Visit to a car-body plant: spot-welding line, hand-over to design

The customer runs its own lines and pays for every stop and repair. It wants a six-axis industrial arm, floor-mounted, with a spot-welding head and its supply lines already fitted. Many of its closed sections can be reached from one side only. Together with similar plants we expect to sell 3,000 a year.

What it must do:
- Carry 210 kg, head included, with a reach of 2,655 mm to the wrist centre.
- Hold that load with its centre 400 mm ahead of the tool flange, or 300 mm off the flange's axis when close to it.
- Turn at 95, 90, 95, 120, 120 and 190°/s, from base to flange.
- Cover a full circle round its base with no blind sector. The wrist bends at least 110° each way; forearm and flange roll at least 300° each way.
- Weld with at least 2.2 kN at the electrode, changing by no more than 10% for each millimetre of position error, and 7 kA for up to 4% of the time.

What it must fit:
- Tool flange to ISO 9409-1-125-6-M10, since grippers are swapped in.
- Floor area of 1.1 × 0.9 m, cabinet plugs apart. There is steel in the floor that we may weld to.
- 1,300 kg at most for the arm alone, because of the hall's crane.
- Our 400 V servo cabinet, plus the plant's 500 V weld supply and cooling water.

Conditions: three shifts, weld spatter, dust, leaking water. IP54 for the arm, IP67 for the wrist. An axis jogged past its range must not break a casting. Their fitters want any motor changed within two hours, without taking the arm apart.

Price: they expect about 45,000 dollars for arm and head, without the cabinet.

The designer's answer:

**What 210 kg does at full stretch**

The load weighs 2,060 N. With its centre 400 mm ahead of the flange it hangs 0.615 m from the wrist centre, which is 1,270 Nm on J5, and on J4 when the hand is bent square. At 300 mm off the flange's axis it puts 620 Nm on J6.

I take links of 1,075 and 1,280 mm, with the shoulder 312 mm out from J1 and the forearm 225 mm above the elbow. With the upper arm 76° forward, the wrist centre reaches 312 + 1,043 + 1,300 = 2,655 mm. With the forearm level, the load then puts 2,060 × 2.94 = 6.1 kNm on J2, and the links' own weight adds about 5 kNm.

Two motor sizes cover six axes, so the plant stocks two spares: 30 Nm at stall for J1 to J3, 12 Nm for J4 to J6. At 80% efficiency J2 holds 30 × 260 × 0.8 = 6.2 kNm. At 90°/s its motor runs at 3,900 rpm, just under its 4,000, so more gearing is no way out.

**Taking the arm's weight off J2**

J2 lacks about 5 kNm. A counterweight 0.6 m behind the shoulder would need some 850 kg, which the crane limit rules out. A gas cylinder is compact, but its seals and charge become the plant's upkeep. A larger motor and reducer cost more and draw current all day.

I use two nested steel springs in a cast can behind the shoulder, pulling a rod on the upper arm. Their wires are 22 and 17 mm. They pull 11 kN with the arm upright and 22 kN at 76°, where the lever is 0.241 m: 5.3 kNm. The outer spring then sees 8 × 13,600 × 214 / (π × 22³) = 700 MPa, and about 15% more on the inside of the coil, so both are of 54SiCr6 and shot-peened. Bronze bushes at rod, eye and trunnions are greased from outside.

**Keeping motors out of the wrist**

Three small motors weigh about 33 kg. Out at the wrist they would add 33 × 9.81 × 1.28 = 410 Nm to J3, which has nothing to spare. They stand at the elbow instead and drive through three concentric shafts: a 48 mm tube for J4, a 32 mm tube for J5 and a 17 mm bar for J6. Bevel gears turn the corners in the wrist. The price is more gears and some coupling between the wrist axes, which the controller must cancel.

To save grinding, gear flanks stay as hardened. I therefore keep pitch speeds under 8 m/s: the J4 pinion runs at π × 0.048 × 3,120 / 60 = 7.8 m/s.

**Links held from one side**

A forked arm would hold each joint twice, but it blocks the place for a motor on the joint's axis. My upper arm bears on one face of each reducer. The arm is unscrewed from the left and the motors from the right. The J2 reducer's bearings take 15,000 Nm of tilting; even J1's whole peak torque is 14,400 Nm.

Base, turret, arm, forearm and wrist bodies are sand-cast ductile iron. At 3,000 a year the patterns are soon paid for, while welded boxes would need long seams on every arm. Cores leave the upper arm hollow, with walls of 11 mm. The forearm's neck sees about 2,050 Nm / 79,000 mm³ = 26 MPa from the load.

The elbow housing is A356 aluminium in T6, as in iron it would weigh over two and a half times as much, far out on J2. The screws that hold its reducer go three diameters deep.

All six reducers are bought cycloidal units, whose own bearings carry the joints; at J5 a ball bearing on the far side helps.

**More than a full circle, with a stop**

A fixed stop on J1 would leave a blind sector. Mine swings: a block on the base pushes it against either wall of a recess in the turret, and the axis ends at 186° each way. At peak torque the block takes 14,400 / 0.305 = 47 kN.

J2, J3 and J5 meet polyurethane buffers 1.5° past their limits. J5's are thin pads on flats of the wrist's neck, since the hand folds close to it. J4 and J6 have no stops.

**Welding from one side**

Tongs need access to both faces of the joint. This head has two like electrodes side by side: a cap that welds and a copper shoe that returns the current. An air cylinder could press them, but it needs another line, a valve and seals. Here the arm does the pressing, against a spring behind each electrode.

Pressed in by 4 mm, the cap's spring gives 191 N/mm × 13 mm = 2.5 kN, and 8% more or less for each millimetre. The shoe lands 1 mm earlier and bears with 0.9 kN. Louvred bands carry the current into sliding brass arms, and polymer bushes guide them. The transformer is bought, for 8 kA at 5% duty.

**Cables and hoses**

Everything enters at one panel behind the base and rises through J1's hollow centre. The motor cables twist over 620 mm: 185° / 0.62 m = 298° a metre, where the thickest bears 309. The water hoses bear only about 133, so they lie loose over 1,400 mm.

Tool services run outside the arm, with plugs at a junction on the elbow. The hose that wears most is changed from there to the head. Its loops hold slack for two turns of J4 and of J6.

**Building and repairing it**

Base and J1 reducer come first, then turret, J2 and upper arm. The balancer is closed in a press, and a jack screw holds its rod out while it is pinned. Elbow, forearm with its shafts, and wrist follow as bench-built groups. The harnesses up to the elbow are laid before the arm's cover and the panel close.

Every motor comes out with its pinion, gear or coupling on, since these pass the hole in its seat. Its brake comes out too, so the arm must be propped first. Before release J2 also needs a bolt-on lock that holds both ways: without a load, the springs' 5.3 kNm can outpull the links' 5 and throw the arm up. The shafts slide into their hubs at the front, so the wrist comes off by its screws.

**Check against the brief**

None of the changes due before release is in the model yet: it still has J3's smaller reducer and narrower seats, the old balancer springs and the weaker elbow stop, and it lacks J2's lock.

- **Reach:** met, 2,655 mm.
- **210 kg, centre 400 mm ahead:** missed at J3. With the forearm level it holds 2,060 × 1.895 = 3.9 kNm plus about 1.3 for its own weight. That 5.2 kNm is within the motor's 5.76 but over the reducer's rated 4.9. Long holds there cost reducer life; with the load at the flange J3 is within its rating. Before release J3 needs a reducer rated a tenth above those 5.2 kNm, with wider seats for it in the elbow housing and upper arm. The extra weight falls on J2, which has 0.1 kNm left, so the balancer springs must be worked out anew. J2 is left with an estimated 6.1 kNm at its worst angle, of its 6.2, to be tested. J5 and J4 have 1,400 Nm for 1,270, which leaves 130 for the hand's own weight. That is enough: even a solid steel block as large as the hand ahead of the wrist centre, 215 × 260 × 180 mm, would take only about 85.
- **300 mm off the axis:** met, 620 of J6's 750 Nm.
- **Speeds:** met by the gearing, as no motor needs over 3,900 rpm. With the full load at full stretch they are to be tested: J2 then asks 6.1 kNm × 1.57 rad/s / 0.8 = 12 kW, for about a second, of a motor rated 4.3 kW.
- **Ranges:** met: J1 ±185°, J5 ±125°, J4 and J6 ±360°. Cable life at J1's ends is to be tested, with only 4% in hand on the cables' twist and 1% on the hoses'. So is the winding of the outer hose at the ends of J4 and J6.
- **Weld force and current:** to be tested. By calculation they are 2.5 kN, 8% per millimetre and 8 kA, without friction or the arm's own give. Pressing upward at full stretch puts 3.4 kN × 2.3 m = 7.8 kNm on J2. That takes J2, and J3 too, over the rated torque during the weld, though not over the peak.
- **Flange:** met, with six M10 on a 125 mm circle, an 80 mm pilot, 160 mm outside and a 10 mm pin.
- **Supplies:** met in voltage, with 400 V motors and a 500 V transformer; the water has two unions at the panel. Still to be checked are the cabinet's amplifiers, against the large motors' 21 A at stall and 70 A at peak, and the plant's water flow, against the transformer's need.
- **Floor area:** met, 916 × 760 mm over floor plate and battery box. The plate is welded down, and eight M20 bolts hold the foot.
- **Mass:** to be weighed. The arm is an estimated 1,150 to 1,180 kg before J3's larger reducer and its seats; head and floor plate add about 200.
- **IP54 and IP67:** to be tested. Joints have lip seals and O-rings.
- **Three shifts and spatter:** not shown. The life of reducers, unground gears and balancer springs, which reach about 800 MPa, has to be worked out for the plant's cycle, and the hose sleeves tried under spatter.
- **Jogging past the range:** missed at J3, whose stop is too weak; for the other axes to be tested. The buffers are sized for peak drive torque, not for a crash at full speed, after which they are renewed, at J1 together with the swinging stop and its screw. The elbow's J3 stop has an estimated 8% in hand, and only because the order calls for the housing in T6. That is too little for a casting: before release the stop must be made stronger, and its shape worked out together with J3's wider seat in the same housing. Past their limits J4 and J6 hit nothing, but wind up the hose. As that holds 500 V and water, the cabinet must be set before release to stop both axes at their limits, 360° each way, in jogging too.
- **Motor change in two hours:** missed at J2 until it has its lock. Where that bolts to turret and upper arm, and at which angles it holds, has still to be worked out. For the other motors to be tested.
- **Price:** not costed. Cast iron bodies, unground gear flanks, two motor sizes and spring-loaded electrodes serve it.

design.py (build123d, millimetres) builds the pieces and their assembly, and ends with product, the parts list, where each made piece names the folder of its shop programs. Its other words: bodies: what moves as one, the first standing still; joins: how the copies of a body hold; joints: a tree, each at 0 in the pose drawn; stops: copies that meet at the end of a range; loops: pins that close a linkage; couples: gears, screws, belts and cables; followers: pushed along until they touch; springs: their two ends; order: each copy with the way it comes from, and how far; show: about six seconds of the product at work; stands: false if it is held, hung or bolted down; mounted: what a wall, door or bench holds; pushed: stays until it is moved on; yearly: how many are made in a year; spec: the ratings, loads, sizes and flows of such a product; drives: what moves each axis; tools: tool points with their payload; harnesses: wires and cables with their ends, holds and runs, cut to length. Part 1 of 5:

FILE: design.py
"""Six-axis industrial arm, 210 kg payload, 2655 mm reach, with its dress pack and a spot-welding head."""
from collections import defaultdict
from functools import cache
from math import acos, asin, atan2, cos, degrees, hypot, pi, radians, sin, sqrt, tan
from typing import NamedTuple

from build123d import *


# ---------------------------------------------------------------- Axes
SHOULDER_OUT, SHOULDER_UP = 312, 670
UPPER_ARM, ELBOW_OFFSET, FOREARM, HAND = 1075, 225, 1280, 215
# Angles from the zero pose: arm upright, forearm level. J2, J3 and J5 count downward.
POSE = {"J1": 14, "J2": 20, "J3": 10, "J4": 10, "J5": 102, "J6": -270}
LIMITS = {"J1": (-185, 185), "J2": (-60, 76), "J3": (-180, 79), "J4": (-360, 360), "J5": (-125, 125), "J6": (-360, 360)}
OVERRUN, BUFFER = 1.5, 20  # J2, J3 and J5 meet their buffers so many degrees past their limits; height of a buffer
STOP_WIDTH, STOP_SCREWS = 52, [(-21, 0), (21, 0)]  # each stop block stands in a slot, which takes the blow

# Each link has its own frame: x forward, y to the robot's left, z up.
FLOOR_THICK = 32
BASE = Pos(0, 0, FLOOR_THICK) * Rot(0, 0, 180)
TURRET = BASE * Rot(0, 0, POSE["J1"])
ARM = TURRET * Pos(SHOULDER_OUT, 0, SHOULDER_UP) * Rot(0, POSE["J2"], 0)
ELBOW = ARM * Pos(0, 0, UPPER_ARM) * Rot(0, POSE["J3"], 0)
WRIST = ELBOW * Pos(FOREARM, 0, ELBOW_OFFSET) * Rot(POSE["J4"], 0, 0)
PALM = WRIST * Rot(0, POSE["J5"], 0)
FLANGE = PALM * Pos(HAND, 0, 0) * Rot(POSE["J6"], 0, 0)

# ---------------------------------------------------------------- Shop sizes
X, Y, Z = Vector(1, 0, 0), Vector(0, 1, 0), Vector(0, 0, 1)
FLIP = Rot(180, 0, 0)
STOCK, DRAFT, LEAST_DRAFT, LEAD_IN = 3, 2, 1.2, 0.6
SPOT_DEPTH, EDGE_BREAK = 1.5, 0.3  # of a spot face in a cast skin; of the chamfer on a cut edge that a hand meets
SLIP, PRESS = 0.04, 0.02  # on the diameter, off and on the shaft
SNUG = 0.015  # interference of a small bearing's ring: k5 on a shaft, N7 in a bore
CORD, CORD_GROOVE = 2, (2.8, 1.6)  # O-ring cord; width and depth of its groove, for 20% of squeeze
PITCH = {4: 0.7, 5: 0.8, 6: 1, 8: 1.25, 10: 1.5, 12: 1.75, 16: 2, 20: 2.5, 30: 2, 36: 3, 40: 1.5}
CLEAR = {4: 4.5, 5: 5.5, 6: 6.6, 8: 9, 10: 11, 12: 13.5, 16: 17.5, 20: 24}
HEAD = {4: 7, 5: 8.5, 6: 10, 8: 13, 10: 16, 12: 18, 16: 24, 20: 30}
SOCKET = {4: 3, 5: 4, 6: 5, 8: 6, 10: 8, 12: 10, 16: 14, 20: 17}
SINK = {5: 10, 6: 11, 8: 15, 10: 18, 12: 20, 16: 26, 20: 44}
# DIN 6885 by shaft: width, height, depth in the shaft and in the hub; the two tubes take the low form. The seats are P9, drawn at the key's size
KEYS = {15: (5, 5, 3, 2.3), 24: (8, 7, 4, 3.3), 30: (8, 5, 3.1, 2), 35: (10, 8, 5, 3.3), 45: (14, 6, 4, 2.1)}
KEY_PLAY = 0.08  # a hub that slides over the ready-fitted key of a motor or reducer has a D10 keyway
SHIM = 0.5  # behind each bevel gear; chosen at assembly to set the mesh


# ---------------------------------------------------------------- Sketches
def facing(origin, way, spin=0):
    """A place whose z points the given way."""
    return Location(Plane(origin, x_dir=Y if abs(way.X) > 0.99 else X, z_dir=way)) * Rot(0, 0, spin)


def side(y):
    """A sketch plane with x forward and z up; its normal points to the robot's right."""
    return Plane.XZ.offset(-y)


def polar(r, angle):
    return r * cos(radians(angle)), r * sin(radians(angle))


def circle_of(d, count, start=None):
    return [polar(d / 2, (180 / count if start is None else start) + k * 360 / count) for k in range(count)]


def corners(x, y):
    return [(x, y), (-x, y), (-x, -y), (x, -y)]


def box(x0, x1, y0, y1, r=0):
    return [(x0, y0, r), (x1, y0, r), (x1, y1, r), (x0, y1, r)]


def joined(arcs):
    """A face bounded by points and three-point arcs, with straight lines between them."""
    edges = []
    for this, following in zip(arcs, arcs[1:] + arcs[:1]):
        if len(this) == 3:
            edges.append(Edge.make_three_point_arc(*this))
        if (following[0] - this[-1]).length > 1e-6:
            edges.append(Edge.make_line(this[-1], following[0]))
    face = Face(Wire(edges))
    return face if face.normal_at().Z > 0 else -face


def outline(points):
    """A polygon; a third number rounds that corner."""
    spots, arcs = [Vector(p[:2]) for p in points], []
    for k, (spot, given) in enumerate(zip(spots, points)):
        if len(given) < 3 or not given[2]:
            arcs.append([spot])
            continue
        back, on = (spots[k - 1] - spot).normalized(), (spots[(k + 1) % len(spots)] - spot).normalized()
        half, r = acos(back.dot(on)) / 2, given[2]
        arcs.append([spot + back * (r / tan(half)), spot + (back + on).normalized() * (r / sin(half) - r), spot + on * (r / tan(half))])
    return joined(arcs)


def slope(first, second):
    """The heading of the tangent from one circle (x, y, r) to the next, with both on its left."""
    (x, y, r), (u, v, s) = first, second
    return degrees(atan2(v - y, u - x) + asin((r - s) / hypot(u - x, v - y)))


def belt(circles, inset=0):
    """Tangents laid anticlockwise round circles (x, y, r); a negative radius is a hollow."""
    circles, arcs = [(x, y, r - inset) for x, y, r in circles], []
    ways = [slope(*pair) - 90 for pair in zip(circles, circles[1:] + circles[:1])]
    for k, (x, y, r) in enumerate(circles):
        turn = (ways[k] - ways[k - 1]) % (360 if r > 0 else -360)
        arcs.append([Vector(x, y) + polar(r, ways[k - 1] + turn * share) for share in (0, 0.5, 1)])
    return joined(arcs)


def disc(d):
    return Face(Wire.make_circle(d / 2))


def rod(d, z0, z1):
    return Solid.make_cylinder(d / 2, z1 - z0, Plane.XY.offset(z0))


def turned(profile):
    """A body of revolution about z, from (radius, z) corners."""
    return Solid.revolve(Plane.XZ * outline(profile), 360, Axis.Z)


def tube(outside, inside, z0, z1):
    return turned(box(inside / 2, outside / 2, z0, z1))


def steps(start, *lengths, inside=False, edge=LEAD_IN):
    """One side of a turned section, from z = start through (diameter, up to z) steps, chamfered at both ends."""
    points = []
    for d, end in lengths:
        points += [(d / 2, start), (d / 2, end)]
        start = end
    (r0, z0), (r1, z1), way = points[0], points[-1], edge if inside else -edge
    first = [(r0 + way, z0), (r0, z0 + edge)] if r0 and edge else points[:1]
    last = [(r1, z1 - edge), (r1 + way, z1)] if r1 and edge else points[-1:]
    return first + points[1:-1] + last


class Section(NamedTuple):
    """A turned piece: its outside and its bore, each with z rising."""
    outside: list
    bore: list = ()

    def sketch(self):
        bore = self.bore or [(0, self.outside[0][1]), (0, self.outside[-1][1])]
        return Plane.XZ * outline([*self.outside, *bore[::-1]])


# ---------------------------------------------------------------- Machined features; the z of each place points at the tool
class Pad(NamedTuple):
    """A milled face or pocket floor: a diameter or a rounded box, cleared up to rise; a spigot may stand in its middle."""
    at: Location
    shape: object
    rise: float = STOCK + 1
    spigot: float = 0

    def tools(self):
        if isinstance(self.shape, list):
            return [self.at * Solid.extrude(outline(self.shape), Z * self.rise)]
        return [self.at * tube(self.shape, self.spigot, 0, self.rise)]


class Bore(NamedTuple):
    """A seat with a flat floor, and a lead-in where something fits into it."""
    at: Location
    d: float
    depth: float
    fit: bool = True

    def tools(self):
        r, edge = self.d / 2, LEAD_IN * self.fit
        mouth = [(r, -edge), (r + edge, 0)] if edge else [(r, 0)]
        return [self.at * turned([(0, -self.depth), (r, -self.depth), *mouth, (0, 0)])]


class Spigot(NamedTuple):
    """A journal with a lead-in, standing on a round face."""
    at: Location
    d: float
    height: float
    face: float

    def tools(self):
        r, end, rim = self.d / 2, self.height, self.face / 2
        return [self.at * turned([(0, end), (r - LEAD_IN, end), (r, end - LEAD_IN), (r, 0), (rim, 0), (rim, end + STOCK + 1), (0, end + STOCK + 1)])]


class Holes(NamedTuple):
    """Drilled, tapped or reamed holes; sink is the diameter and height of a counterbore above them."""
    at: Location
    points: list
    d: float
    depth: float
    kind: str = "drill"
    sink: tuple = ()
    point: float = 140

    def drilled(self):
        """Diameter and full depth of the drill."""
        if self.kind == "tap":
            return round(self.d - PITCH[self.d] + 0.001, 1), self.depth + 2 * PITCH[self.d]
        return (self.d - 0.2, self.depth + 1) if self.kind == "ream" else (self.d, self.depth)

    def places(self):
        return [self.at * Pos(*point) for point in self.points]

    def tools(self):
        (core, deep), r = self.drilled(), self.d / 2
        profile = [(0, -deep - core / 2 / tan(radians(self.point / 2))), (core / 2, -deep)]
        profile += [(core / 2, -self.depth), (r, -self.depth)] * (self.kind != "drill") + [(r, 0)]
        profile += [(self.sink[0] / 2, 0), (self.sink[0] / 2, self.sink[1]), (0, self.sink[1])] if self.sink else [(0, 0)]
        tool = turned(profile)
        return [place * tool for place in self.places()]


class Groove(NamedTuple):
    """A ring's groove or a thread's relief."""
    d: float
    z0: float
    z1: float

    def tools(self):
        return [tube(self.d + 14, *self)]


class Relief(NamedTuple):
    """A groove at the floor of a bore, into which a keyway or spline runs out."""
    d: float
    z0: float
    z1: float

    def tools(self):
        return [rod(*self)]


class CordGroove(NamedTuple):
    """An O-ring's groove in a face."""
    at: Location
    d: float

    def tools(self):
        return [self.at * tube(self.d + CORD_GROOVE[0], self.d - CORD_GROOVE[0], -CORD_GROOVE[1], 0)]


class Keyway(NamedTuple):
    """A slot along a bore, on its +x side; play lets it slide over its key."""
    bore: float
    z0: float
    z1: float
    play: float = 0

    @property
    def width(self):
        return KEYS[self.bore][0] + self.play

    def reach(self):
        return self.bore / 2 + KEYS[self.bore][3]

    def tools(self):
        return [Solid.extrude(Pos(0, 0, self.z0) * outline(box(0, self.reach(), -self.width / 2, self.width / 2)), Z * (self.z1 - self.z0))]


class Keyseat(NamedTuple):
    """A round-ended seat in a shaft, on its +x side."""
    shaft: float
    length: float
    middle: float

    @property
    def key(self):
        return *KEYS[self.shaft][:2], self.length

    @property
    def at(self):
        return facing((self.shaft / 2 - KEYS[self.shaft][2], 0, self.middle), X)

    def tools(self, play=0):
        width, height, length = self.key
        return [self.at * key_body(width - play, height, length)]


def key_body(width, height, length):
    return Solid.extrude(outline(box(-width / 2, width / 2, -length / 2, length / 2, width / 2)), Z * height)


def tapped(at, points, size, depth):
    return Holes(at, points, size, depth, "tap")


def cleared(at, points, size, depth, sunk=0):
    """Clearance holes under screw heads that bear on at."""
    return Holes(at, points, CLEAR[size], depth + 1, sink=(SINK[size], sunk) if sunk else ())


def spot_face(at, size):
    """A cut seat for a screw head that bears on at, below the cast skin."""
    return Bore(at * Pos(0, 0, SPOT_DEPTH + 1), SINK[size], SPOT_DEPTH + 1, False)


def stop_seat(at):
    return [Pad(at, box(-50, 50, -STOP_WIDTH / 2, STOP_WIDTH / 2, 11), 13), tapped(at, STOP_SCREWS, 16, 27)]


def machine(features):
    if features:
        add([tool for feature in features for tool in feature.tools()], mode=Mode.SUBTRACT, clean=False)


def drafted(plane, sketch, height, edge=0, draft=DRAFT):
    """A drafted boss from a sketch, with its far edge rounded."""
    with BuildPart() as p:
        extrude(plane * sketch, abs(height), dir=plane.z_dir * (1 if height > 0 else -1))
        walls = [f for f in p.faces() if abs(f.normal_at().dot(plane.z_dir)) < 0.01]
    body = p.solid().draft(walls, plane, draft if height > 0 else -draft) if draft else p.solid()
    far = body.faces().sort_by(Axis(plane.origin, plane.z_dir))[-1 if height > 0 else 0]
    return body.fillet(edge, far.edges()) if edge else body


def sloped(plane, sketch, height, edge, parting):
    """A boss that lies along a parting plane: its end has draft from there, and a rounded edge."""
    end = lambda body: body.faces().sort_by(Axis(plane.origin, plane.z_dir))[-1 if height > 0 else 0]
    body = drafted(plane, sketch, height, draft=0)
    body = body.draft([end(body)], parting, LEAST_DRAFT)
    return body.fillet(edge, end(body).edges())


def slab(plane, sketch, thickness, edge, true_at=None):
    """A wall from a sketch, with both edges rounded. A core forms its rim, or the rim has draft, and the sketch's size at a given plane."""
    body = Solid.extrude(plane * sketch, plane.z_dir * thickness)
    if true_at:
        body = body.draft([f for f in body.faces() if abs(f.normal_at().dot(plane.z_dir)) < 0.01], true_at, LEAST_DRAFT)
    faces = body.faces().sort_by(Axis(plane.origin, plane.z_dir))
    return body.fillet(edge, faces[0].edges() + faces[-1].edges())


def cut_back(point, out, pull):
    """Ends a casting at a face through a point, with draft along the pull."""
    split(bisect_by=Plane(point, z_dir=out + pull * tan(radians(LEAST_DRAFT))), keep=Keep.BOTTOM)


def blend(builder, radius, where=lambda middle: True):
    """Fillets the crease that the last feature made."""
    fillet([edge for edge in builder.edges(Select.NEW) if where(edge.center())], radius)


# ---------------------------------------------------------------- Sheet metal
BEND_RADIUS = {2: 2, 3: 3, 5: 8, 6: 10, 10: 20}  # by thickness


class Sheet(NamedTuple):
    """A blank, measured along x over the sharp corners of its underside; bends are (x, angle).

    Ties are (x, y, angle of the bundle): each has a pair of holes for a cable tie."""
    t: float
    shape: list
    holes: list = ()
    bends: list = ()
    ties: list = ()
    windows: list = ()

    def all_holes(self):
        return [*self.holes, *((x + u, y + v, 8) for x, y, angle in self.ties for u, v in circle_of(24, 2, angle + 90))]

    @property
    def radius(self):
        return BEND_RADIUS[self.t]

    def setback(self, angle):
        return (self.radius + self.t * (angle > 0)) * tan(radians(abs(angle) / 2))

    def blank(self, shift=lambda x: x):
        moved = lambda points: [(shift(p[0]), *p[1:]) for p in points]
        inner = [Pos(x, y) * Wire.make_circle(d / 2) for x, y, d in moved(self.all_holes())] + [outline(moved(window)).outer_wire() for window in self.windows]
        return Face(outline(moved(self.shape)).outer_wire(), inner)

    def place(self, x, y=0):
        """Where a point of the underside lies after bending."""
        at = Location()
        for line, angle in self.bends:
            if line < x:
                at = at * Pos(line, 0) * Rot(0, -angle, 0) * Pos(-line, 0)
        return at * Pos(x, y)


def folded(sheet, edge=0):
    """The edges of a piece that is too long for the tumbler are broken by edge, round both of its faces."""
    blank, start = sheet.blank(), -2000
    with BuildPart() as p:
        for line, angle in [*sheet.bends, (2000, 0)]:
            end = line - sheet.setback(angle)
            at = sheet.place(end) * Pos(-end, 0)
            leg = Solid.extrude((blank & outline(box(start, end, -2000, 2000))).faces()[0], Z * sheet.t)
            add(at * leg)
            if angle:
                hinge = Axis((end, 0, sheet.radius + sheet.t if angle > 0 else -sheet.radius), -Y if angle > 0 else Y)
                add(at * Solid.revolve(leg.faces().sort_by(Axis.X)[-1], abs(angle), hinge))
            start = line + sheet.setback(angle)
        if edge:
            square = lambda e: abs(Vector.dot(*(f.normal_at(e @ 0.5) for f in p.faces() if e in f.edges()))) < 0.5
            chamfer([e for e in p.edges() if not e.is_closed and abs(e.length - sheet.t) > 0.01 and square(e)], edge)
    return p.part


# ---------------------------------------------------------------- Gear teeth
BACKLASH, SPLINE_PLAY = 0.12, 0.07


class Spur(NamedTuple):
    module: float
    teeth: int
    z0: float
    z1: float

    @property
    def tip(self):
        return self.module * (self.teeth + 2)

    def tools(self):
        """The gaps, with a tooth on +x."""
        pitch_r, step = self.module * self.teeth / 2, 360 / self.teeth
        root = pitch_r - 1.25 * self.module
        low, high = max(root, pitch_r * cos(radians(20))), self.tip / 2 + 0.2
        flank = [(r, half_tooth(self.module, self.teeth, r)) for r in (low, (low + high) / 2, high)]
        near, far = [Vector(polar(r, a)) for r, a in flank], [Vector(polar(r, step - a)) for r, a in flank[::-1]]
        gap = joined([[Vector(polar(root, flank[0][1]))], near, [Vector(polar(high + 2, step / 2))], far, [Vector(polar(root, step - flank[0][1]))]])
        tool = Solid.extrude(Pos(0, 0, self.z0) * gap, Z * (self.z1 - self.z0))
        return [Rot(0, 0, k * step) * tool for k in range(self.teeth)]


class Spline(NamedTuple):
    """The broached grooves of a hub that slides over a shaft's involute teeth, and centres on their flanks."""
    shaft: Spur
    z0: float
    z1: float

    def corners(self):
        module, teeth = self.shaft[:2]
        flank = [(r, half_tooth(module, teeth, r) + degrees(SPLINE_PLAY / 2 / r)) for r in (module * (teeth / 2 + height) for height in (-0.5, 0.1, 0.65, 1.2))]
        return [polar(r, k * 360 / teeth + way * angle) for k in range(teeth) for way in (-1, 1) for r, angle in flank[::-way]]

    def tools(self):
        return [Solid.extrude(Pos(0, 0, self.z0) * outline(self.corners()), Z * (self.z1 - self.z0))]


def half_tooth(module, teeth, r):
    """Half the angle that an involute tooth takes up at a radius."""
    involute = lambda radius: tan(a := acos(min(1, module * teeth / 2 * cos(radians(20)) / radius))) - a
    return degrees((pi * module / 2 - BACKLASH) / (module * teeth) + involute(module * teeth / 2) - involute(r))


def meshing(teeth, spin, toward, mate_teeth):
    """The spin of a mate that stands in the direction toward from a gear."""
    return toward + 180 + (180 - (spin - toward) * teeth) / mate_teeth


class Mitre(NamedTuple):
    """Bevel teeth for a 1:1 pair, with the apex at the origin."""
    module: float
    teeth: int
    toe: float  # the toe's share of the cone distance

    def point(self, height, share=1):
        """(radius, z) at a height over the pitch cone, in modules."""
        pitch_r, lift = self.module * self.teeth / 2, height * self.module / sqrt(2)
        return (pitch_r + lift) * share, (pitch_r - lift) * share

    def flank(self):
        """One side of the gap on +x, at the heel, from root to tip."""
        teeth, points = self.teeth * sqrt(2), []
        for height in (-0.45, 0, 0.5, 1.15):
            r = self.module * (teeth / 2 + height)
            along, across = polar(r, 180 / teeth - half_tooth(self.module, teeth, r))
            points.append((along / self.module - teeth / 2, across))
        points.insert(0, (-1.2, points[0][1] - 0.1 * self.module))
        return [Vector(self.point(h)[0], across, self.point(h)[1]) for h, across in points]

    def tools(self):
        flank = self.flank()
        crest = Vector(self.point(2)[0], 0, self.point(2)[1])
        gap = [*flank, crest, *(Vector(p.X, -p.Y, p.Z) for p in flank[::-1])]
        tool = Solid.make_loft([Wire.make_polygon([p * share for p in gap]) for share in (0.5, 1.1)], ruled=True)
        return [Rot(0, 0, k * 360 / self.teeth) * tool for k in range(self.teeth)]


# ---------------------------------------------------------------- Standard parts
BEARINGS = {"6002": (15, 32, 9), "6002C3": (15, 32, 9), "7002": (15, 32, 9), "6006": (30, 55, 13), "7008": (40, 68, 15), "6009": (45, 75, 16), "6820": (100, 125, 13),
            "6302": (15, 42, 13), "6702": (15, 21, 4), "6909": (45, 68, 12)}
SEALED = ("6006", "6702", "6909")
SHIMS, WASHERS = {15: 22, 22: 32, 40: 50}, {10: (20, 10.5, 2), 12: (24, 13, 2.5)}


@cache
def make_screw(size, length):
    with BuildPart() as p:
        revolve(Section(steps(-length, (size, 0), (HEAD[size], size), edge=size / 12)).sketch(), Axis.Z)
        extrude(Pos(0, 0, size) * outline(circle_of(SOCKET[size] / cos(pi / 6), 6)), -0.55 * size, mode=Mode.SUBTRACT)
    return p.part


@cache
def make_set_screw(size):
    with BuildPart() as p:
        revolve(Section(steps(-size, (size, 0))).sketch(), Axis.Z)
        extrude(outline(circle_of(size / 2 / cos(pi / 6), 6)), -size / 2, mode=Mode.SUBTRACT)
    return p.part


@cache
def make_ring(outside, inside, width):
    with BuildPart() as p:
        revolve(Plane.XZ * outline(box(inside / 2, outside / 2, 0, width)), Axis.Z)
    return p.part


@cache
def make_bearing(name, *rings):
    bore, outside, width = BEARINGS[name]
    race, outer_race = bore + 0.32 * (outside - bore), bore + 0.7 * (outside - bore)
    sections = {"inner": Section(steps(0, (race, width), edge=0), steps(0, (bore, width), inside=True, edge=0.3)),
                "balls": Section(steps(0.5, (outer_race - 0.1 * (len(rings) == 1), width - 0.5), edge=0), steps(0.5, (race + 0.1, width - 0.5), edge=0)),
                "outer": Section(steps(0, (outside, width), edge=0.3), steps(0, (outer_race, width), edge=0))}
    with BuildPart() as p:
        for ring in rings:
            revolve(sections[ring].sketch(), Axis.Z)
    return p.part


@cache
def make_o_ring(d):
    with BuildPart() as p:
        Torus(d / 2, CORD / 2)
    return p.part


@cache
def make_lip_seal(shaft, outside, width):
    r, big = shaft / 2, outside / 2
    with BuildPart() as p:
        revolve(Plane.XZ * outline([(big, 0), (big, width), (r + 1, width), (r, width / 3), (r, 1), (r + 1.5, 1), (r + 2, width - 2), (big - 1.5, width - 2), (big - 1.5, 0)]), Axis.Z)
    return p.part


@cache
def make_seal_cap(d):
    with BuildPart() as p:
        revolve(Plane.XZ * outline([(0, 0), (d / 2, 0, 1), (d / 2, 8, 1), (0, 8)]), Axis.Z)
    return p.part


@cache
def make_key(width, height, length):
    with BuildPart() as p:
        add(key_body(width, height, length))
    return p.part


def make_shim(bore):
    with BuildPart() as p:
        add(tube(SHIMS[bore], bore, 0, SHIM))
        machine([Keyway(bore, 0, SHIM, SLIP)] * (bore in KEYS))
    return p.part


@cache
def make_dowel(d, length):
    with BuildPart() as p:
        revolve(Section(steps(0, (d, length), edge=1)).sketch(), Axis.Z)
    return p.part


@cache
def make_lock_nut():
    with BuildPart() as p:  # KMK 8, M40 x 1.5
        revolve(Plane.XZ * outline([(20, 0), (24, 0), (29, 2.5), (29, 11), (20, 11)]), Axis.Z)
        with PolarLocations(29, 4):
            Box(5, 6, 24, mode=Mode.SUBTRACT)
    return p.part


def make_piston_nut():
    with BuildPart() as p:  # DIN 980, M36 x 3
        extrude(outline(circle_of(63.5, 6)), 36)
        Cylinder(18, 80, mode=Mode.SUBTRACT)
    return p.part


@cache
def make_circlip():
    with BuildPart() as p:  # DIN 471, 30 x 1.5
        add(tube(36, 28.6, 0, 1.5))
        extrude(outline(box(10, 20, -1.5, 1.5)), 2, mode=Mode.SUBTRACT)
    return p.part


@cache
def make_buffer():
    with BuildPart() as p:
        revolve(Section([(5, -12), (5, 0), (25, 0), (25, BUFFER, 4), (20, BUFFER)]).sketch(), Axis.Z)
    return p.part


def make_shoulder_screw():
    with BuildPart() as p:  # ISO 7379
        revolve(Section(steps(-77, (20, -50), (25 - SLIP, 0), (36, 16), edge=1)).sketch(), Axis.Z)
        extrude(Pos(0, 0, 16) * outline(circle_of(12 / cos(pi / 6), 6)), -9, mode=Mode.SUBTRACT)
    return p.part


def make_anchor_bolt():
    with BuildPart() as p:  # M20 x 60 with its captive washer
        revolve(Section(steps(-55, (20, 0), (42, 5), edge=0)).sketch(), Axis.Z)
        extrude(outline(circle_of(34.6, 6)), 22)
        chamfer(p.faces().sort_by(Axis.Z)[-1].edges(), 1.5)
    return p.part


@cache
def make_grease_nipple():
    with BuildPart() as p:  # DIN 71412, M8
        revolve(Section([(4, -6), (4, 0), (2.4, 5), (2.4, 7), (3.25, 8.5), (2, 11)]).sketch(), Axis.Z)
        extrude(outline(circle_of(12.7, 6)), 4)
    return p.part


# ---------------------------------------------------------------- Servo motors: flange face at z = 0, shaft toward +z, sockets on +x
class Motor(NamedTuple):
    name: str
    square: float
    flange: float
    spigot: float
    circle: float
    screw: int
    shaft: float
    shoulder: float
    tip: float
    stator: float  # stator, brake and cap end this far behind the flange face
    brake: float
    cap: float

    @property
    def body(self):
        return self.square - 6

    @property
    def seal(self):
        return self.spigot + 8

    def holes(self):
        return circle_of(self.circle, 4)

    def octagon(self):
        a, b = self.body / 2, (self.circle / 2 - HEAD[self.screw] / 2 - 2) * sqrt(2) - self.body / 2
        return outline([(a, -b), (a, b), (b, a), (-b, a), (-a, b), (-a, -b), (-b, -a), (b, -a)])

    def power_socket(self):
        return facing((self.body / 2 + 18, 0, 28 - self.stator), X)

    def encoder_socket(self):
        return facing((CAP_D / 2 + 14, 0, 17 - self.cap), X)

    def seat(self, at, wall, depth, corner=12):
        """What a housing needs under the motor."""
        half = self.square / 2 + (4 if corner < 16 else 5)
        return [Pad(at * FLIP, box(-half, half, -half, half, corner), 8), Bore(at * FLIP, self.spigot, wall), tapped(at * FLIP, self.holes(), self.screw, depth)]


LARGE_MOTOR = Motor("Large motor", 174, 18, 114.3, 200, 12, 35, 12, 60, 215, 270, 315)
SMALL_MOTOR = Motor("Small motor", 130, 12, 110, 145, 8, 24, 20, 58, 135, 170, 205)
CAP_D, MOTOR_BEARING = 104, (40, 68, 15)
MOTOR_SEAL = (MOTOR_BEARING[0] - SLIP, 52, 5)  # in the spigot; keeps the gears' grease from the windings and the brake


@cache
def make_motor_stator(m):
    bore, outside, width = MOTOR_BEARING
    with BuildPart() as p:
        extrude(m.octagon(), -m.stator)
        extrude(outline([(x, y, 16) for x, y in corners(m.square / 2, m.square / 2)]), -m.flange)
        revolve(Section(steps(-1, (m.spigot - SLIP, 5))).sketch(), Axis.Z)
        add(m.power_socket() * Solid.extrude(Pos(0, 0, -20) * outline(box(-17, 17, -17, 17, 3)), Z * 7))
        add(m.power_socket() * rod(23, -14, 0))
        room = steps(-m.stator, (outside + SLIP, width - m.stator + 0.2), (0.62 * m.body, -width - 2.2), (outside + SLIP, -1.9), (bore + 1, 0), MOTOR_SEAL[1:], edge=0)
        revolve(Section(room).sketch(), Axis.Z, mode=Mode.SUBTRACT)
        machine([CordGroove(Location(), m.seal)])
        add([Pos(*point) * rod(CLEAR[m.screw], -m.flange, 0) for point in m.holes()], mode=Mode.SUBTRACT)
    return p.part


@cache
def make_motor_rotor(m):
    bore, _, width = MOTOR_BEARING
    with BuildPart() as p:  # code disc, brake disc, magnet stack and keyed shaft
        revolve(Section(steps(-m.brake - 8, (56, -m.brake - 6), (20, -m.stator - 9), (0.7 * m.body, -m.stator - 4), (bore - SLIP, width - m.stator + 0.2),
                              (48, 22 - m.stator), (0.6 * m.body, -24), (48, -width - 2.1), (bore - SLIP, m.shoulder), (m.shaft - 0.02, m.tip))).sketch(), Axis.Z)
        add(Keyseat(m.shaft, 28, (m.shoulder + m.tip) / 2).tools(SLIP))
        add(rod(8, m.tip - 24, m.tip), mode=Mode.SUBTRACT)
    return p.part


@cache
def make_motor_brake(m):
    with BuildPart() as p:
        extrude(Pos(0, 0, -m.stator) * m.octagon(), m.stator - m.brake)
        chamfer(p.faces().sort_by(Axis.Z)[0].edges(), 4)
        revolve(Section(steps(-m.brake, (24, -m.stator - 9.3), (0.72 * m.body, -m.stator - 3.7), (58, -m.stator), edge=0)).sketch(), Axis.Z, mode=Mode.SUBTRACT)
    return p.part


@cache
def make_motor_encoder(m):
    with BuildPart() as p:
        add(turned([(0, -m.cap), (CAP_D / 2, -m.cap, 7), (CAP_D / 2, -m.brake), (0, -m.brake)]))
        add(m.encoder_socket() * rod(18, -16, 0))
        add(rod(CAP_D - 10, 3 - m.cap, -m.brake), mode=Mode.SUBTRACT)
        add([Pos(*point) * rod(12, -m.cap, -m.brake - 6) for point in circle_of(CAP_D + 6, 4)], mode=Mode.SUBTRACT)
    return p.part


def make_motor_bearing():
    bore, outside, width = MOTOR_BEARING
    return make_ring(outside, bore, width)


@cache
def make_encoder_board():
    with BuildPart() as p:  # read head on one side, signal chip and header on the other
        extrude(disc(CAP_D - 10), 1.6)
        extrude(outline(box(16, 28, -6, 6)), 7)
        extrude(outline(box(-8, 8, -8, 8)), -2)
        extrude(outline(box(30, 36, -10, 10)), -6)
    return p.part


# ---------------------------------------------------------------- Cycloidal reducers: the case bears on z = 0, the output is at z = length
class Reducer(NamedTuple):
    name: str
    d: float
    length: float
    flange: float
    spigot: float
    spigot_length: float
    case_bore: float
    carrier: float
    output: float
    output_lip: float
    bore: float
    crank_circle: float
    crank: float
    case_screws: tuple  # size, circle, count, z of the heads
    output_screws: tuple  # size, circle, count in each of three groups, angle between them
    output_seal: float
    stagger: float = 0  # every second output screw stands so much further in

    def case_holes(self):
        """At J6 one screw is left out, where the cross shaft passes."""
        return [(x, y) for x, y in circle_of(*self.case_screws[1:3]) if x > 0 or abs(y) > 1]

    def output_holes(self):
        _, circle, count, step = self.output_screws
        return [polar(circle / 2 - k % 2 * self.stagger, group + (k - (count - 1) / 2) * step) for group in (60, 180, 300) for k in range(count)]

    def levels(self):
        """Width of a main bearing, and z of the discs' two sides and of the case's end."""
        end = self.length - self.output_lip - 1
        width = round((end + self.spigot_length) / 5)
        return width, width - self.spigot_length, end - SEAL_WIDTH - width, end

    @property
    def seal(self):
        return self.spigot + 5

    @property
    def pin_circle(self):
        return (self.case_bore + self.carrier) / 2 + 2

    @property
    def gear_face(self):
        return -self.spigot_length - 9

    def post(self, grow=0):
        inner, outer = self.bore / 2 + 7 - grow, self.carrier / 2 - 6 + grow
        return joined([[Vector(polar(outer, a)) for a in (36 - grow, 60, 84 + grow)], [Vector(polar(inner, a)) for a in (78 + grow, 60, 42 - grow)]])

    def seat(self, at, depth):
        return [Bore(at, self.spigot, self.spigot_length + 1), tapped(at, self.case_holes(), self.case_screws[0], depth)]


SEAL_WIDTH, RING_PINS = 6, 40
J1_REDUCER = Reducer("J1 reducer", 500, 105, 84, 436, 12, 410, 360, 380, 12, 174, 264, 36, (12, 470, 36, 0), (16, 290, 4, 11), 332)
J2_REDUCER = Reducer("J2 reducer", 400, 85, 32, 340, 20, 316, 276, 290, 16, 62, 170, 42, (12, 374, 24, 32), (16, 216, 7, 14), 190)
J3_REDUCER = Reducer("J3 reducer", 295, 80, 30, 246, 15, 228, 198, 236, 28, 62, 132, 30, (10, 274, 20, 30), (12, 214, 9, 9), 162, 14)
WRIST_REDUCER = Reducer("Wrist reducer", 190, 56, 45, 150, 8, 142, 122, 146, 10, 50, 88, 14, (8, 170, 12, 36), (10, 106, 4, 24), 82)  # twelve M10 at 38 kN grip 3600 N m
J6_REDUCER = Reducer("J6 reducer", 166, 48, 39, 134, 7, 127, 113, 132, 8, 34, 70, 12, (6, 150, 15, 32), (8, 100, 4, 30), 67)  # twelve M8 at 24 kN grip 2160 N m


def output_depth(r):
    return 2 * r.output_screws[0] - 2


def input_collar(r, play=0):
    """The collar that keeps a reducer's input in its carrier"""
    return tube(r.bore + 4 + 2 * play, r.bore - 6, -5 - play, -1 + play)


@cache
def make_reducer_case(r):
    _, low, high, end = r.levels()
    size, _, _, seat = r.case_screws
    outside = steps(-r.spigot_length, (r.spigot - 2 * SLIP, 0), (r.d, r.flange), *[(r.spigot, end)] * (end > r.flange), edge=1)
    with BuildPart() as p:
        revolve(Section(outside, steps(-r.spigot_length, (r.case_bore, low), (r.pin_circle, high), (r.case_bore, end), edge=0)).sketch(), Axis.Z)
        add([Pos(*point) * rod(r.d / 50, low, high) for point in circle_of(r.pin_circle, RING_PINS)])
        machine([CordGroove(FLIP, r.seal)])
        hole = rod(size, 0, 26) if r is J1_REDUCER else rod(CLEAR[size], 0, seat) + rod(SINK[size], seat, end + 1)
        add([Pos(*point) * hole for point in r.case_holes()], mode=Mode.SUBTRACT)
    return p.part


@cache
def make_reducer_carrier(r):
    _, low, high, end = r.levels()
    size = r.output_screws[0]
    with BuildPart() as p:
        revolve(Section(steps(-r.spigot_length, (r.carrier - 0.1, low + 0.05), (r.carrier + 4, low + 1), edge=0)).sketch(), Axis.Z)
        for k in range(3):
            extrude(Pos(0, 0, low) * Rot(0, 0, 120 * k) * r.post(), high - low)
        revolve(Section(steps(high - 1, (r.carrier + 4, high - 0.05), (r.carrier - 0.1, end + 1), (r.output - 2 * SLIP, r.length))).sketch(), Axis.Z)
        add([rod(r.bore, -r.spigot_length, r.length), input_collar(r, 0.05)], mode=Mode.SUBTRACT)
        add([Pos(*point) * rod(r.crank, -r.spigot_length, high + 10) for point in circle_of(r.crank_circle, 3, 0)], mode=Mode.SUBTRACT)
        hole = rod(SINK[size], -r.spigot_length, J1_BOLT_SEAT) + rod(CLEAR[size], 0, r.length) if r is J1_REDUCER else rod(size, r.length - output_depth(r), r.length)
        add([Pos(*point) * hole for point in r.output_holes()], mode=Mode.SUBTRACT)
        if r is WRIST_REDUCER:  # grease ways past the input shaft
            add([Pos(*point) * rod(6, -r.spigot_length, r.length) for point in circle_of(r.bore + 4, 3)], mode=Mode.SUBTRACT)
        machine([CordGroove(Pos(0, 0, r.length), r.output_seal)])
    return p.part


ECCENTRIC, J1_BOLT_SEAT = 1, 10


@cache
def make_reducer_disc(r):
    _, low, high, _ = r.levels()
    with BuildPart() as p:  # drawn to the roots of its lobes
        extrude(disc(r.pin_circle - r.d / 50 - 2 * ECCENTRIC - 1), (high - low) / 2 - 2)
        add([rod(r.bore + 2, 0, 40)] + [Pos(*point) * rod(r.crank + 6, 0, 40) for point in circle_of(r.crank_circle, 3, 0)], mode=Mode.SUBTRACT)
        for k in range(3):
            extrude(Rot(0, 0, 120 * k) * r.post(2.5), 40, mode=Mode.SUBTRACT)
    return p.part


@cache
def make_reducer_crank(r):
    _, low, high, _ = r.levels()
    with BuildPart() as p:
        revolve(Section(steps(r.gear_face, (r.crank_circle - r.bore + 3, -r.spigot_length - 1), (r.crank - 0.1, high + 10))).sketch(), Axis.Z)
        add(Pos(ECCENTRIC, 0) * rod(r.crank + 5.9, low + 1.5, (low + high) / 2))
        add(Pos(-ECCENTRIC, 0) * rod(r.crank + 5.9, (low + high) / 2, high - 1.5))
    return p.part


def make_reducer_bearing(r):
    return make_ring(r.case_bore, r.carrier, r.levels()[0])


def make_reducer_seal(r):
    return make_lip_seal(r.carrier - 0.1, r.case_bore, SEAL_WIDTH)


@cache
def make_input_gear(r, motor_face):
    """The cup on a large motor's shaft that drives the cranks."""
    m = LARGE_MOTOR
    start, floor, end = motor_face + m.shoulder, motor_face + m.tip + 1, -r.spigot_length - 1
    with BuildPart() as p:
        revolve(Section(steps(start, (r.bore - 4, end)), steps(start, (m.shaft, floor), (CLEAR[8], floor + 8), (SINK[8], end), inside=True)).sketch(), Axis.Z)
        machine([Keyway(m.shaft, start, floor)])
    return p.part


SUN_TOP, SUN_SPIGOT, SUN_SCREWS = -28, 119, circle_of(148, 6)


def make_j1_input():
    with BuildPart() as p:
        revolve(Section(steps(SUN_TOP - 4, (SUN_SPIGOT - SLIP, SUN_TOP), (J1_REDUCER.bore - 4, -12), (J1_REDUCER.bore - 0.1, 4)), steps(SUN_TOP - 4, (110, 4), inside=True)).sketch(), Axis.Z)
        add(input_collar(J1_REDUCER))
        add([Pos(*point) * rod(8, SUN_TOP, SUN_TOP + 16) for point in SUN_SCREWS], mode=Mode.SUBTRACT)
    return p.part


def make_j4_input():
    with BuildPart() as p:
        revolve(Section(steps(-56, (58, -18), (46, -8), (49.9, 0), (46, 32), (49.9, 44)), steps(-56, (45.06, -20), (35, 44), inside=True)).sketch(), Axis.Z)
        add(input_collar(WRIST_REDUCER))
        machine([Keyway(45, -56, -20, SLIP)])
    return p.part


J5_STUB, J6_STUB = (22, -35.5, -18), (15, -31.5, -17)  # diameter, tip and shoulder
J5_SPLINE = Spur(1, 20, *J5_STUB[1:])


def make_stub_input(r, stub):
    d, tip, shoulder = stub
    with BuildPart() as p:
        revolve(Section(steps(tip, (d - 0.02, shoulder), (r.bore - 4, -r.spigot_length), (r.bore - 0.1, 0), (r.bore - 12, r.length - 22), (r.bore - 0.1, r.length - 12))).sketch(), Axis.Z)
        add(input_collar(r))
        if stub is J5_STUB:
            machine([J5_SPLINE])
        else:
            add(Keyseat(d, 12, (tip + shoulder) / 2).tools(SLIP))
        add(rod(5, tip, tip + 14), mode=Mode.SUBTRACT)
    return p.part


# ---------------------------------------------------------------- Base
FOOT, FOOT_THICK, BASE_CEILING, BASE_TOP = 640, 30, 126, 184
BOX_END, BOX_HALF, BOX_TOP = -462, 175, 180
ANCHORS = corners(275, 215) + corners(215, 275)
J1_SEAT = facing((0, 0, 280), -Z)
J1_OUTPUT = Pos(0, 0, 280 - J1_REDUCER.length)
PIPE_SEAT, PIPE_D, PIPE_SCREWS = 159, 100, circle_of(128, 4)
PANEL_SCREWS = [(-435, 55), (-435, 135)]
J1_STOP = Pos(-305, 0, BASE_TOP - 12)
BASE_JIG = [Holes(Pos(0, 0, FOOT_THICK), [(120, 300), (-120, 300), (-120, -300), (120, -300)], 8, FOOT_THICK + STOCK + 1),  # tooling holes, outside the seals
            Holes(Pos(0, 0, BASE_TOP + STOCK), circle_of(398, 4), 6.8, 64)]
PIPE_SEAL = CordGroove(Pos(0, 0, PIPE_SEAT), 112)
BASE_CUTS = [
    Pad(facing((0, 0, 0), -Z), box(BOX_END - 15, FOOT / 2 + 15, -FOOT / 2 - 15, FOOT / 2 + 15, 42)),
    Pad(Pos(0, 0, BASE_TOP), 450),
    Bore(Pos(0, 0, BASE_TOP), J1_REDUCER.output, BASE_TOP - J1_OUTPUT.position.Z),
    Pad(Pos(0, 0, PIPE_SEAT), 150, 17),
    Bore(Pos(0, 0, PIPE_SEAT), PIPE_D, 26), PIPE_SEAL,
    tapped(J1_OUTPUT, J1_REDUCER.output_holes(), 16, 29),
    tapped(Pos(0, 0, PIPE_SEAT), PIPE_SCREWS, 6, 14),
    *stop_seat(J1_STOP),
    cleared(Pos(0, 0, FOOT_THICK - 2), ANCHORS, 20, FOOT_THICK, 3),
]
BASE_SIDE_HOLES = [tapped(facing((x, way * BOX_HALF, z), Y * way), [(0, 0)], 6, 21) for way in (1, -1) for x, z in PANEL_SCREWS]


@cache
def base_skin():
    with BuildPart() as p:
        revolve(Plane.XZ * outline([(0, -STOCK), (298, -STOCK), (236, 120, 120), (232, BOX_TOP), (0, BOX_TOP)]), Axis.Z)
        extrude(Plane.YZ.offset(BOX_END) * outline([(2 - BOX_HALF, -STOCK), (BOX_HALF - 2, -STOCK), (BOX_HALF - 6, BOX_TOP), (6 - BOX_HALF, BOX_TOP)]), -BOX_END)
        blend(p, 60, lambda middle: 0 < middle.Z < BOX_TOP - 1)
        fillet([edge for edge in p.faces().sort_by(Axis.Z)[-1].edges() if edge.center().X > BOX_END + 1], 14)
        add(drafted(Plane.XY.offset(-STOCK), outline([(x, y, 40) for x, y in corners(FOOT / 2, FOOT / 2)]), FOOT_THICK + STOCK))
        blend(p, 14, lambda middle: abs(middle.Z - FOOT_THICK) < 0.01)
        extrude(Plane.YZ.offset(BOX_END) * outline([(-BOX_HALF, -STOCK), (BOX_HALF, -STOCK), (BOX_HALF, BOX_TOP, 10), (-BOX_HALF, BOX_TOP, 10)]), 58)
        add(turned([(0, 150), (212, 150), (208, BASE_TOP + STOCK), (0, BASE_TOP + STOCK)]))
        add(drafted(Plane(J1_STOP), outline(box(-62, 58, -56, 56, 14)), BASE_TOP - J1_STOP.position.Z, 2))
    return p.part


@cache
def base_room():
    with BuildPart() as p:
        revolve(Plane.XZ * outline([(0, -20), (272, -20), (272, 22, 20), (222, BASE_CEILING, 14), (115, BASE_CEILING, 10), (100, 138, 10), (PIPE_D / 2 - STOCK, 138), (PIPE_D / 2 - STOCK, PIPE_SEAT + STOCK),
                                    (72, PIPE_SEAT + STOCK, 3), (72, 200), (0, 200)]), Axis.Z)
        extrude(Plane.YZ.offset(BOX_END + 16) * outline(box(19 - BOX_HALF, BOX_HALF - 19, -20, 120, 12)), 330)
        add(slab(Plane.YZ.offset(BOX_END + 14), outline(box(18 - BOX_HALF, BOX_HALF - 18, -25, BOX_TOP - 18, 12)), 200, 8))
        extrude(Plane.YZ.offset(BOX_END - 20) * outline(box(-150, 150, 22, 156, 14)), 50)
        add(drafted(Plane(J1_STOP), outline(box(-62, 70, -42, 42, 26)), -38, 5, 25), mode=Mode.SUBTRACT)
    return p.part


def make_base():
    with BuildPart() as p:
        add(base_skin())
        add(base_room(), mode=Mode.SUBTRACT)
        machine(BASE_JIG + BASE_CUTS + BASE_SIDE_HOLES)
    return p.part


# ---------------------------------------------------------------- Turret
DECK_UNDER, DECK_TOP, DRUM_D = 300, 352, 516
CHEEK_R, CHEEK_RIGHT, CHEEK_LEFT = 215, -85, 95
LINK_FACE = 110  # y at which the upper arm bears on both of its reducers
BALANCER_Y, TRUNNION, BRACKET_GAP, BRACKET_THICK = 170, (-390, 605), 155, 40
BRACKET_FACE = BALANCER_Y + BRACKET_GAP + BRACKET_THICK - 1
THRUST_FACE = BRACKET_GAP - STOCK  # from the balancer's middle to the milled boss inside each bracket
PIVOT_D, PIVOT_SCREWS = 40, circle_of(70, 3)
J1_WHEEL_TEETH, J1_PINION_TEETH = Spur(2.5, 116, 308, 328), Spur(2.5, 19, 84, 106)
J1_CENTRES = J1_WHEEL_TEETH.module * (J1_WHEEL_TEETH.teeth + J1_PINION_TEETH.teeth) / 2
J1_MOTOR_ANGLE, J1_MOTOR_FACE = 255, J1_WHEEL_TEETH.z0 + J1_PINION_TEETH.z1
J1_MOTOR = Rot(0, 0, J1_MOTOR_ANGLE) * facing((J1_CENTRES, 0, J1_MOTOR_FACE), -Z, -90)
J2_SEAT = facing((SHOULDER_OUT, LINK_FACE - J2_REDUCER.length, SHOULDER_UP), Y)
J2_MOTOR = facing((SHOULDER_OUT, CHEEK_RIGHT, SHOULDER_UP), Y, 180)
DECK = [(0, 0, 264), (255, -75, 70), (255, 110, 70), (110, 300, 71), (-262, 345, 26), (-262, -5, 26)]
BRACKET_BACK = [(*TRUNNION, 54), (-350, 388, -62), (-264, 328, 18)]
OUTER_BRACKET = BRACKET_BACK + [(90, 328, 18), (90, 370, 18), (36, 406, 20), (-50, 548, -112)]
INNER_BRACKET = BRACKET_BACK + [(-186, 328, 18)]
BRACKET_PADS = [box(-232, -128, 385, 436, 6), box(-282, -252, 412, 486, 6)]
PEDESTAL = [(322, 72, 316, -140, 150), (365, 76, 345, -122, 116), (410, 92, 400, -96, 94), (470, 108, 455, -78, 86), (560, 118, 488, -74, 84), (640, 122, 500, -74, 84)]  # z, x0, x1, y0, y1
J2_STOP_ANGLE, J2_STOP_RADIUS, STOP_SEAT, BUFFER_UP = 53, 253, CHEEK_LEFT - 10, 46
J2_STOP = Pos(SHOULDER_OUT, 0, SHOULDER_UP) * Rot(0, J2_STOP_ANGLE, 0) * facing((J2_STOP_RADIUS, STOP_SEAT, 0), Y)

# J1 runs more than a turn, so its stop swings: a buffer on the base lays it against either wall of its recess. One flank of its fishtail then stands upright,
# and takes the buffer squarely at 186 degrees, with 47 kN at the drive's peak torque. A crash at full speed upsets buffer, stop and screw, which are then renewed
SWING_PIVOT, SWING, SWING_HALF, SWING_LENGTH = facing((288, 0, 330), X, -90), 62, 22, 139
FLANK_ASIDE, FLANK_LENGTH = 80, 48
SWING_NECK = (FLANK_ASIDE + SWING_HALF * cos(radians(SWING))) / sin(radians(SWING))
SWING_WALL = [(-10, SWING_HALF + 3), (60, SWING_HALF), (SWING_NECK - 8, SWING_HALF), (119, 71), (130, 71), (SWING_LENGTH + 8, 28), (SWING_LENGTH + 8, 0)]  # along and across the stop as it lies
CROWN = Vector(92, -28, 740)  # a pad behind the cheek, whose post holds the cables over J1's axis
SWING_HOLES = [Holes(SWING_PIVOT, [(0, 0)], 25, 16, point=118), tapped(SWING_PIVOT, [(0, 0)], 20, 48)]
TRUNNION_FACES = [facing((TRUNNION[0], BALANCER_Y + way * (BRACKET_GAP + BRACKET_THICK), TRUNNION[1]), Y * way) for way in (1, -1)]
TURRET_BOLTS = [polar(J1_REDUCER.case_screws[1] / 2, a) for a in (*range(45, 166, 10), 195, 205, 215, 295, 305, 315)]
TURRET_BOLT_HOLES = cleared(Pos(0, 0, 320), TURRET_BOLTS, 12, 40, 36)
TURRET_JIG = [Holes(Pos(0, 0, DECK_TOP), [(-230, 290), (-100, 300), (40, 300), (-245, 140), (-272, 70), (140, 290), (220, 190), (246, -140)], 6.8, 60),  # tooling holes, outside the seals
              Holes(facing((0, 62, 0), -Y), [(146, 400), (146, 490), (230, 400), (230, 440), (310, 400), (370, 446)], 8, 45)]
TURRET_CUTS = [
    Pad(J1_SEAT, DRUM_D + 10),
    Bore(J1_SEAT, J1_REDUCER.spigot, J1_REDUCER.spigot_length + 1),
    Pad(Pos(0, 0, DECK_TOP + 2), 146, 5),
    Bore(Pos(0, 0, DECK_TOP + 2), 120, 12),
    Bore(Pos(0, 0, DECK_TOP - 10), 106, 12, False),
    TURRET_BOLT_HOLES,
    *LARGE_MOTOR.seat(J1_MOTOR, 12, 26),
    Pad(J2_SEAT, J2_REDUCER.d + 4, CHEEK_LEFT - J2_SEAT.position.Y + 1),
    *J2_REDUCER.seat(J2_SEAT, 24),
    *LARGE_MOTOR.seat(J2_MOTOR, 24, 22),
    *[cut for at in TRUNNION_FACES for cut in (Pad(at, 100, 7), Bore(at, PIVOT_D, BRACKET_THICK + STOCK + 1), tapped(at, PIVOT_SCREWS, 6, 16))],
    *[Pad(Pos(TRUNNION[0], BALANCER_Y + way * (THRUST_FACE - 12), TRUNNION[1] - 38), box(-50, 50, -12, 12, 11), 76) for way in (1, -1)],
    *stop_seat(J2_STOP),
]


@cache
def turret_skin():
    with BuildPart() as cheek:
        loft([Pos(0, 0, z) * outline(box(*sizes, 36)) for z, *sizes in PEDESTAL])
        add(facing((SHOULDER_OUT, 0, SHOULDER_UP), Y, 90) * turned([(0, CHEEK_RIGHT - STOCK), (128, CHEEK_RIGHT - STOCK, 6), (134, -78, 6), (185, -78, 30), (CHEEK_R, -20, 60), (CHEEK_R, CHEEK_LEFT, 5), (0, CHEEK_LEFT)]))
        blend(cheek, 6)
        add(drafted(Plane(J2_STOP).offset(CHEEK_LEFT - STOP_SEAT), outline(box(-56, 38, -54, 54, 16)), -80, 8, 0))
        add(drafted(Plane(facing(CROWN + X * 44, X)), outline(box(-18, 46, -22, 22, 8)), -44, 3))
    with BuildPart() as p:
        add(drafted(Plane.XY.offset(DECK_UNDER), belt(DECK), DECK_TOP - DECK_UNDER, 4))
        add(turned([(0, 280 - STOCK), (DRUM_D / 2 - 2, 280 - STOCK), (DRUM_D / 2, DECK_UNDER), (70, DECK_UNDER), (68, DECK_TOP + 2 + STOCK), (0, DECK_TOP + 2 + STOCK)]))
        add(drafted(Plane(J1_MOTOR * FLIP * Pos(0, 0, DECK_UNDER - J1_MOTOR_FACE)), outline(box(-93, 93, -93, 93, 24)), J1_MOTOR_FACE + STOCK - DECK_UNDER))
        blend(p, 6, lambda middle: middle.Z > DECK_UNDER + 1)
        add(cheek.part)
        blend(p, 3)
        for face, shape in ((BRACKET_FACE, OUTER_BRACKET), (BALANCER_Y - BRACKET_GAP, INNER_BRACKET)):
            add(slab(side(face), belt(shape), BRACKET_THICK - 1, 6))
            blend(p, 8)
        add([at * rod(94, -5, 2 * STOCK) for at in TRUNNION_FACES])
        add([at * Pos(0, 0, -BRACKET_THICK) * turned([(0, -2 * STOCK), (35, -2 * STOCK), (37, 1), (0, 1)]) for at in TRUNNION_FACES])
        add([drafted(side(BRACKET_FACE - 1), outline(pad), -5, 1.5, 10) for pad in BRACKET_PADS])
        extrude(Pos(0, 0, DECK_UNDER) * outline(box(-64, 16, -288, -250, 4)), 78)  # tooling pad
    return p.part


@cache
def turret_rooms():
    """Gear chamber of J1, chamber of J2, hollow of the pedestal, relief under the deck, and recess of the swing stop."""
    r = J1_REDUCER.spigot / 2 - STOCK
    gears = turned([(0, 260), (r, 260), (r, 333, 6), (50, 333), (50, 380), (0, 380)]) + J1_MOTOR * turned([(0, -20), (54, -20), (54, 59, 8), (43, 74, 8), (43, 111, 4), (0, 111)])
    r, face = J2_REDUCER.spigot / 2 - STOCK, CHEEK_RIGHT - J2_SEAT.position.Y
    shoulder = J2_SEAT * turned([(0, face - 20), (54, face - 20), (54, face + 20), (76, face + 20, 6), (84, face + 32, 6), (116, face + 32, 6), (128, face + 24, 6), (r, face + 24, 20),
                                 (r, STOCK), (J2_REDUCER.d / 2 - 1, STOCK, 3), (J2_REDUCER.d / 2 - 1, 90), (0, 90)])
    pedestal = drafted(side(-170), belt([(130, 384, 18), (308, 384, 18), (428, 476, 8), (SHOULDER_OUT, SHOULDER_UP, -212), (144, 512, 10)]), -232, 4, 0)
    relief = drafted(Plane.XY.offset(DECK_UNDER - 1), belt([(-250, 150, 18), (0, 0, -268), (130, 275, 22), (100, 300, 22), (-250, 304, 18)]), 35, 6, 4)
    walls = [tuple((Rot(0, 0, way * SWING) * Pos(along, way * across)).position)[:2] for way in (-1, 1) for along, across in SWING_WALL[::-way]]
    swing = SWING_PIVOT * Solid.extrude(outline(walls), Z * 90)
    return gears, shoulder, pedestal, relief, swing


def make_turret():
    with BuildPart() as p:
        add(turret_skin())
        add(turret_rooms(), mode=Mode.SUBTRACT)
        machine(TURRET_JIG + TURRET_CUTS + TURRET_SIDE_HOLES)
    return p.part


# ---------------------------------------------------------------- Upper arm
ARM_OUTER, ARM_PARTING, ARM_WALL, ARM_EDGE = 228, 170, 11, 20
ROD_PIN, FORK_GAP, FORK_ROOT = (-240, -30), 48, -186
ARM_OUTLINE = [(0, 0, 180), (0, UPPER_ARM, 175), (-396, 780, -300), (-428, 305, -300), (*ROD_PIN, 52)]
ARM_BELLY = [(-300, 105), (222, 105, 50), (305, 58, 90), (420, 58, 300), (830, 105, 900), (1400, 105)]  # z, y of the inner face
CHANNEL_X, CHANNEL_HALF, CHANNEL_FLOOR, CHANNEL_ENDS = 56, 50, 176, (240, 900)
HUB_SEAT, BOSS_TOP = 204, ARM_OUTER + 4
CORE_HOLES = [(20, 400), (30, 740)]
J2_OUTPUT = facing((0, LINK_FACE, 0), Y, 50)
J3_OUTPUT = facing((0, LINK_FACE, UPPER_ARM), Y, 55)
ROD_PIN_FACE = facing((ROD_PIN[0], 240, ROD_PIN[1]), Y)
J2_BOLT_HOLES = cleared(J2_OUTPUT * Pos(0, 0, HUB_SEAT - LINK_FACE), J2_REDUCER.output_holes(), 16, HUB_SEAT - LINK_FACE)
J3_BOLT_HOLES = cleared(J3_OUTPUT * Pos(0, 0, HUB_SEAT - 2 - LINK_FACE), J3_REDUCER.output_holes(), 12, HUB_SEAT - LINK_FACE)
GREASE_OUTLETS = [tapped(facing((0, y, z), Y), [(0, 0)], 8, 17) for y, z in ((224, 0), (216, UPPER_ARM))]
ARM_JIG = [Holes(facing((-196, y, 22), Y * way), [(0, 0)], 8, 44) for y, way in ((ARM_OUTER, 1), (105, -1))]  # tooling hole in the fork
ARM_CUTS = [
    *[cut for at, r in ((J2_OUTPUT, J2_REDUCER), (J3_OUTPUT, J3_REDUCER)) for cut in [Bore(at * FLIP * Pos(0, 0, 5), r.output, 5)]],
    J2_BOLT_HOLES._replace(sink=(25, 3)), J3_BOLT_HOLES._replace(sink=(19, 5)),
    Pad(ROD_PIN_FACE, 104), Bore(ROD_PIN_FACE, PIVOT_D, 48), tapped(ROD_PIN_FACE, PIVOT_SCREWS, 6, 16),
    Bore(facing((ROD_PIN[0], 105, ROD_PIN[1]), -Y), PIVOT_D, 43),
]


def stop_lug(limit, way):
    """Its face meets one buffer of the turret's block."""
    face, root, tip = way * (STOP_WIDTH / 2 + BUFFER), 130, J2_STOP_RADIUS + 29
    shape = outline([(root, face), (tip, face, 6), (tip, face + way * 34, 14), (root, face + way * 76)])
    parting = Plane(Rot(0, J2_STOP_ANGLE - limit + way * OVERRUN, 0) * facing((0, ARM_PARTING, 0), Y))
    return drafted(parting, shape, STOP_SEAT + BUFFER_UP - 25 - ARM_PARTING, 3, 1.2) + drafted(parting, shape, 4, 3)
